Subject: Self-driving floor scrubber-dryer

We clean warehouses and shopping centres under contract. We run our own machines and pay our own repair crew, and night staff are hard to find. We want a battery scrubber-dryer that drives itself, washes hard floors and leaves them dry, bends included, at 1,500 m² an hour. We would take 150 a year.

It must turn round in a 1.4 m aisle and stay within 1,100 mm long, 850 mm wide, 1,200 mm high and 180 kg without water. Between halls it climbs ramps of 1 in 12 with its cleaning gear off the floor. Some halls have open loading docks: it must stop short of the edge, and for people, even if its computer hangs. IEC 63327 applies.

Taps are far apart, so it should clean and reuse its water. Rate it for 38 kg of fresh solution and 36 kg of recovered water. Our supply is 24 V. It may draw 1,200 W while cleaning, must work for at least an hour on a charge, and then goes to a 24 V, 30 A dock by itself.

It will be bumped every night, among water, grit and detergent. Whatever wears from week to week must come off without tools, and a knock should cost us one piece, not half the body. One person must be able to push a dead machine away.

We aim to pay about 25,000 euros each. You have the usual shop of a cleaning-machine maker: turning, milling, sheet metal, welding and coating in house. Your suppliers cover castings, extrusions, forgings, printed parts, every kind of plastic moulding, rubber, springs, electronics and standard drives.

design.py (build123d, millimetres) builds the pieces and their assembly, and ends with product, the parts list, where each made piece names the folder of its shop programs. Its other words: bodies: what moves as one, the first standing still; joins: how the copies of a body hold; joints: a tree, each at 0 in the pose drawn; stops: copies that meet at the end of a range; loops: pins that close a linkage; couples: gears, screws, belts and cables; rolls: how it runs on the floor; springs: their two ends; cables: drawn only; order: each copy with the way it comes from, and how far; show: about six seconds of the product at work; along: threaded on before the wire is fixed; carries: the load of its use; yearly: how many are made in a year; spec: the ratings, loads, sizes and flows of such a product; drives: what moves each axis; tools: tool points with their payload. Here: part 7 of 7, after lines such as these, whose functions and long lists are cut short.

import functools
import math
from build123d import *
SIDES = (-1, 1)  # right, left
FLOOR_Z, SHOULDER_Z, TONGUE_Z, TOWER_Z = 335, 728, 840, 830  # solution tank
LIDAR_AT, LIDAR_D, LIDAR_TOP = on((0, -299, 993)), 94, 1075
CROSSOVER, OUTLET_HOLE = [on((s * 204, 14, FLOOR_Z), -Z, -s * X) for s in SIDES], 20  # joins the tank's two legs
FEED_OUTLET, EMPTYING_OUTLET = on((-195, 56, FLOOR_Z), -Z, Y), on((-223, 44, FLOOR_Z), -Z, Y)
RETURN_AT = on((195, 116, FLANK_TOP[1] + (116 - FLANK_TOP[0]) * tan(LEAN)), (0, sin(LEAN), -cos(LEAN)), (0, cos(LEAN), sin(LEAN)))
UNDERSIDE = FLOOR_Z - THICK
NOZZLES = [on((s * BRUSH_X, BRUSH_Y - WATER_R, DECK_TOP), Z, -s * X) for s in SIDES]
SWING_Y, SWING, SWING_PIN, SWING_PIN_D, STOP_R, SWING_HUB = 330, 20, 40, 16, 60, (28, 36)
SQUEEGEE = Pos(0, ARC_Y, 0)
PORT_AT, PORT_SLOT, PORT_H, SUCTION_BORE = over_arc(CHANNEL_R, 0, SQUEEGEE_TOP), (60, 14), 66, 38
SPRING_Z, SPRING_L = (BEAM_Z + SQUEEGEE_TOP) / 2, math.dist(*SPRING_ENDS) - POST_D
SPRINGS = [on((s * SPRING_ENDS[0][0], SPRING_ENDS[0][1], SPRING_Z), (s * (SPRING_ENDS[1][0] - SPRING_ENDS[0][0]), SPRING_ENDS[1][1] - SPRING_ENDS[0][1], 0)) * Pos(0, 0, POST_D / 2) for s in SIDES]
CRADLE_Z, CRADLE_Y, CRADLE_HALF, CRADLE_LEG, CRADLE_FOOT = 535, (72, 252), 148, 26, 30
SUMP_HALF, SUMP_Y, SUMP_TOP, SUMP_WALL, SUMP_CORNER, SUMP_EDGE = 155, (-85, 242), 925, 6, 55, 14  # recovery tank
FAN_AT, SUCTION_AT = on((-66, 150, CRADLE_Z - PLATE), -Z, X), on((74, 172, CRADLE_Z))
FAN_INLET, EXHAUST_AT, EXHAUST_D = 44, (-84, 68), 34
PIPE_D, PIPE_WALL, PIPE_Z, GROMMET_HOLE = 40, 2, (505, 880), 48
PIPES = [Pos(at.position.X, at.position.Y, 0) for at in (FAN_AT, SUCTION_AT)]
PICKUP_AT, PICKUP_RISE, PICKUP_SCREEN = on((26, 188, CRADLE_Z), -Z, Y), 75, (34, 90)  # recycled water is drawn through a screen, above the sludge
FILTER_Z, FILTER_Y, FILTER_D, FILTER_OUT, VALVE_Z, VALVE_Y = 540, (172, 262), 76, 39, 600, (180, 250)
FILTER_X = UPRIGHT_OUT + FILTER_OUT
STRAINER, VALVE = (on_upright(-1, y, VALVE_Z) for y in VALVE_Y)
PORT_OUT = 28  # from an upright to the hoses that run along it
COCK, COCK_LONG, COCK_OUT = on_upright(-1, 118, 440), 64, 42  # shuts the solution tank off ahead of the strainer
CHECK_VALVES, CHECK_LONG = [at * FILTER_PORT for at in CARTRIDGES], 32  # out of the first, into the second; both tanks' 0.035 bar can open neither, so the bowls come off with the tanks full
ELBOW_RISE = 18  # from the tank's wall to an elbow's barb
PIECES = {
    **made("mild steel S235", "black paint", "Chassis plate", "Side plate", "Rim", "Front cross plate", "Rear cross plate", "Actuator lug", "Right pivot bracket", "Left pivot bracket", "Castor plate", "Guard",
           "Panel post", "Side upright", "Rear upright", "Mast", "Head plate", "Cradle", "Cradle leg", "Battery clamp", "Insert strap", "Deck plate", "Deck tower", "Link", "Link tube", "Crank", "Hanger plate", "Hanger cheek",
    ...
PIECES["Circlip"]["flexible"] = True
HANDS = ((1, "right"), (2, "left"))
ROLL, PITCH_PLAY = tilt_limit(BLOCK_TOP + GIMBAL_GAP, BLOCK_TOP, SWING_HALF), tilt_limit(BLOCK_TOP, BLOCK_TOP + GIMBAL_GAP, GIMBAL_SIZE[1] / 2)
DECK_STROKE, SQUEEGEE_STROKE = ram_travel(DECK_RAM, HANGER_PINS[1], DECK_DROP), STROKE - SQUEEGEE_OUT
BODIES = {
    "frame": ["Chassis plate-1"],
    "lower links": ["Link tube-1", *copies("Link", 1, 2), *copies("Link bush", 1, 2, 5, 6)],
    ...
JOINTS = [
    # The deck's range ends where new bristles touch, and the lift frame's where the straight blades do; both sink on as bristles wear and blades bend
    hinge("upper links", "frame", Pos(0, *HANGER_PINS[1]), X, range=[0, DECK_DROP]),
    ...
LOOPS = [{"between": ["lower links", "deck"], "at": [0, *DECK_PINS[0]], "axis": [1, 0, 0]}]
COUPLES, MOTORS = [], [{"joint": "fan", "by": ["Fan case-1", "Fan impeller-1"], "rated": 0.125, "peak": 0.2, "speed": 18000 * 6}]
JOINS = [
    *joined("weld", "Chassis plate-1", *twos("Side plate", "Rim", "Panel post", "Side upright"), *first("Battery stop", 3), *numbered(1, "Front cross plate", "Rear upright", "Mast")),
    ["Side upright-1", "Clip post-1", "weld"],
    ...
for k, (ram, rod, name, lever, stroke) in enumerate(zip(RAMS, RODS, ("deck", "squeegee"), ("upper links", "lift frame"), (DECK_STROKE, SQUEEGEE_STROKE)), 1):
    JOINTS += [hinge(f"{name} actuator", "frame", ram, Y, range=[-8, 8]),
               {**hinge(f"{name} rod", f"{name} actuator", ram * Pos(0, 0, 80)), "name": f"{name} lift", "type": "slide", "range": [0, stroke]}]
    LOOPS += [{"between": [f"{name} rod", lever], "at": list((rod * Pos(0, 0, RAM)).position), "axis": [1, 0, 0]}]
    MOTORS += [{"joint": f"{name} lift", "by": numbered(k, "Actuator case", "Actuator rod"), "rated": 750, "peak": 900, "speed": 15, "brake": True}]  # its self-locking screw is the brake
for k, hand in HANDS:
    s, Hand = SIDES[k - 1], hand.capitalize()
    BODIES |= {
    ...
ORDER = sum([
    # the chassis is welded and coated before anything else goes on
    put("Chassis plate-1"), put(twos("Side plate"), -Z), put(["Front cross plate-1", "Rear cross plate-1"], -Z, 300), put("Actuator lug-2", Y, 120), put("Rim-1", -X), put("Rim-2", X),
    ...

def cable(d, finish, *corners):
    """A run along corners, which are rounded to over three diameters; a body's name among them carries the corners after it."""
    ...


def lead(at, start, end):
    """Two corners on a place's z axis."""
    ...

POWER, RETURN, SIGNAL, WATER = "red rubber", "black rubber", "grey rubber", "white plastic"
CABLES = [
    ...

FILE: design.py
    # solution: both tank legs, cock, strainer, valve, pump (with detergent), brushes
    cable(10, WATER, *[CROSSOVER[k] * Pos(run, (2 * k - 1) * bow, ELBOW_RISE) for k in (0, 1) for run, bow in ((22, 0), (130, 0), (174, 42))[::1 - 2 * k]]),  # bowed round the crank
    cable(10, WATER, *[FEED_OUTLET * Pos(run, 0, ELBOW_RISE) for run in (22, 62)], COCK * Pos(0, -COCK_LONG / 2, PORT_OUT)),
    cable(10, WATER, *[COCK * Pos(0, v, PORT_OUT) for v in (COCK_LONG / 2, VALVE_Z - COCK.position.Z)], STRAINER * Pos(28, 0, PORT_OUT)),
    cable(10, WATER, (-197, VALVE_Y[0] + 28, VALVE_Z), (-197, VALVE_Y[1] - 28, VALVE_Z)),
    cable(10, WATER, (-197, VALVE_Y[1] + 28, VALVE_Z), (-197, 314, VALVE_Z), (-197, 314, 440), (-96, 294, 440), (-96, 294, 396)),
    cable(5, WATER, (-198, 278, 567), (-182, 306, 567), (-140, 310, 540), (-96, 318, 440), (-96, 318, 396)),
    cable(10, WATER, (-114, 316, 372), (-150, 316, 372), (-150, 316, 300), (-152, -70, 300), (-140, -190, 215), "deck", *lead(NOZZLES[0], 75, 30)),
    cable(10, WATER, "deck", *[at * Pos(20, 0, 11) for at in NOZZLES]),
    # recovery and recycling: squeegee, standpipe; screened pickup, pump, check valve, two cartridges, check valve, solution tank
    cable(44, "black rubber", "squeegee", *lead(SQUEEGEE * PORT_AT, PORT_H, 192), "frame", PIPES[1] * Pos(0, 0, 294), PIPES[1] * Pos(0, 0, PIPE_Z[0])),
    cable(EXHAUST_D + 6, "black rubber", Pos(*EXHAUST_AT, FAN_AT.position.Z - 92), Pos(*EXHAUST_AT, UNDERSIDE - 4)),  # takes the fan's damp air out under the chassis
    cable(10, WATER, *lead(PICKUP_AT, 44, 85), (96, 294, 450), (96, 294, 396)),
    cable(10, WATER, (114, 310, 372), (160, 326, 372), (160, 326, 630), *lead(CHECK_VALVES[1], 70, CHECK_LONG)),
    cable(10, WATER, (FILTER_X, FILTER_Y[1] - FILTER_D / 2, FILTER_Z), (FILTER_X, FILTER_Y[0] + FILTER_D / 2, FILTER_Z)),
    cable(10, WATER, CHECK_VALVES[0] * Pos(0, 0, CHECK_LONG), *[RETURN_AT * Pos(run, 0, ELBOW_RISE) for run in (60.4, 22)]),
]

product = {
    "name": "Autonomous floor scrubber-dryer",
    "yearly": 150,
    "pieces": PIECES,
    "bodies": BODIES,
    "joins": JOINS,
    "joints": JOINTS,
    "loops": LOOPS,
    "couples": COUPLES,
    "drives": MOTORS,
    "stops": [*[{"joint": "squeegee", "at": s * SWING, "between": ["Swing plate-1", "Swing pin-2"]} for s in SIDES],
              *[{"joint": "squeegee roll", "at": s * ROLL, "between": ["Gimbal block-1", "Swing plate-1"]} for s in SIDES],
              *[{"joint": "squeegee pitch", "at": s * PITCH_PLAY, "between": ["Carrier plate-1", "Gimbal block-1"]} for s in SIDES],
              *[{"joint": "cock", "at": at, "between": ["Cock lever-1", "Cock body-1"]} for at in (0, 90)],
              {"joint": "lid", "at": 90, "between": ["Moving hinge leaf-1", "Fixed hinge leaf-1"]}],
    "springs": [{"copy": f"Centring spring-{k}", "from": ["swing bracket", list(at.position)], "to": ["lift frame", list((at * Pos(0, 0, SPRING_L)).position)]} for k, at in enumerate(SPRINGS, 1)],
    "rolls": {"along": [0, -1, 0], "wheels": [[f"{hand} {joint}", f"{piece}-{k}"] for joint, piece in (("wheel", "Tyre"), ("castor wheel", "Castor wheel")) for k, hand in HANDS]},
    "cables": CABLES,
    "order": ORDER,
    "show": [
        {"light": True, "move": {"squeegee lift": SQUEEGEE_STROKE}, "seconds": 0.8},
        {"move": {"deck lift": DECK_STROKE, "squeegee lift": 0, "right brush": 360, "left brush": -360, "fan": 1800}, "seconds": 1},
        {"move": {"roll": 500, "right brush": 2160, "left brush": -2160, "fan": 9000, "squeegee": 12}, "seconds": 1.6, "steady": True},
        {"move": {"roll": 1000, "right brush": 3960, "left brush": -3960, "fan": 16200, "squeegee": -12}, "seconds": 1.6, "steady": True},
        {"move": {"deck lift": 0, "squeegee": 0}, "seconds": 0.8},
        {"move": {"lid": 80}, "seconds": 1},
    ],
    "tools": [{"on": "Chassis plate-1", "at": [0, 0, FLOOR_Z], "payload_kg": 38}, {"on": "Cradle-1", "at": [0, sum(SUMP_Y) / 2, CRADLE_Z], "payload_kg": 36}],
    "carries": [{"on": ["Chassis plate-1"], "newtons": 380}, {"on": ["Cradle-1"], "newtons": 360}],
    "spec": {
        "grams": 150000,
        "volts": 24, "watts": 1200, "size": [None, None, LIDAR_TOP],
        "flows": [{"of": "air", "in": list((SQUEEGEE * PORT_AT * Pos(0, 0, -30)).position), "out": list((SQUEEGEE * PORT_AT * Pos(0, 0, PORT_H - 5)).position), "bore": 10},
                  {"of": "air", "in": list((PIPES[1] * Pos(0, 0, PIPE_Z[0] + 5)).position), "out": list((PIPES[0] * Pos(0, 0, PIPE_Z[0] + 5)).position), "open": {"float": 0}, "bore": 10}],
    },
}
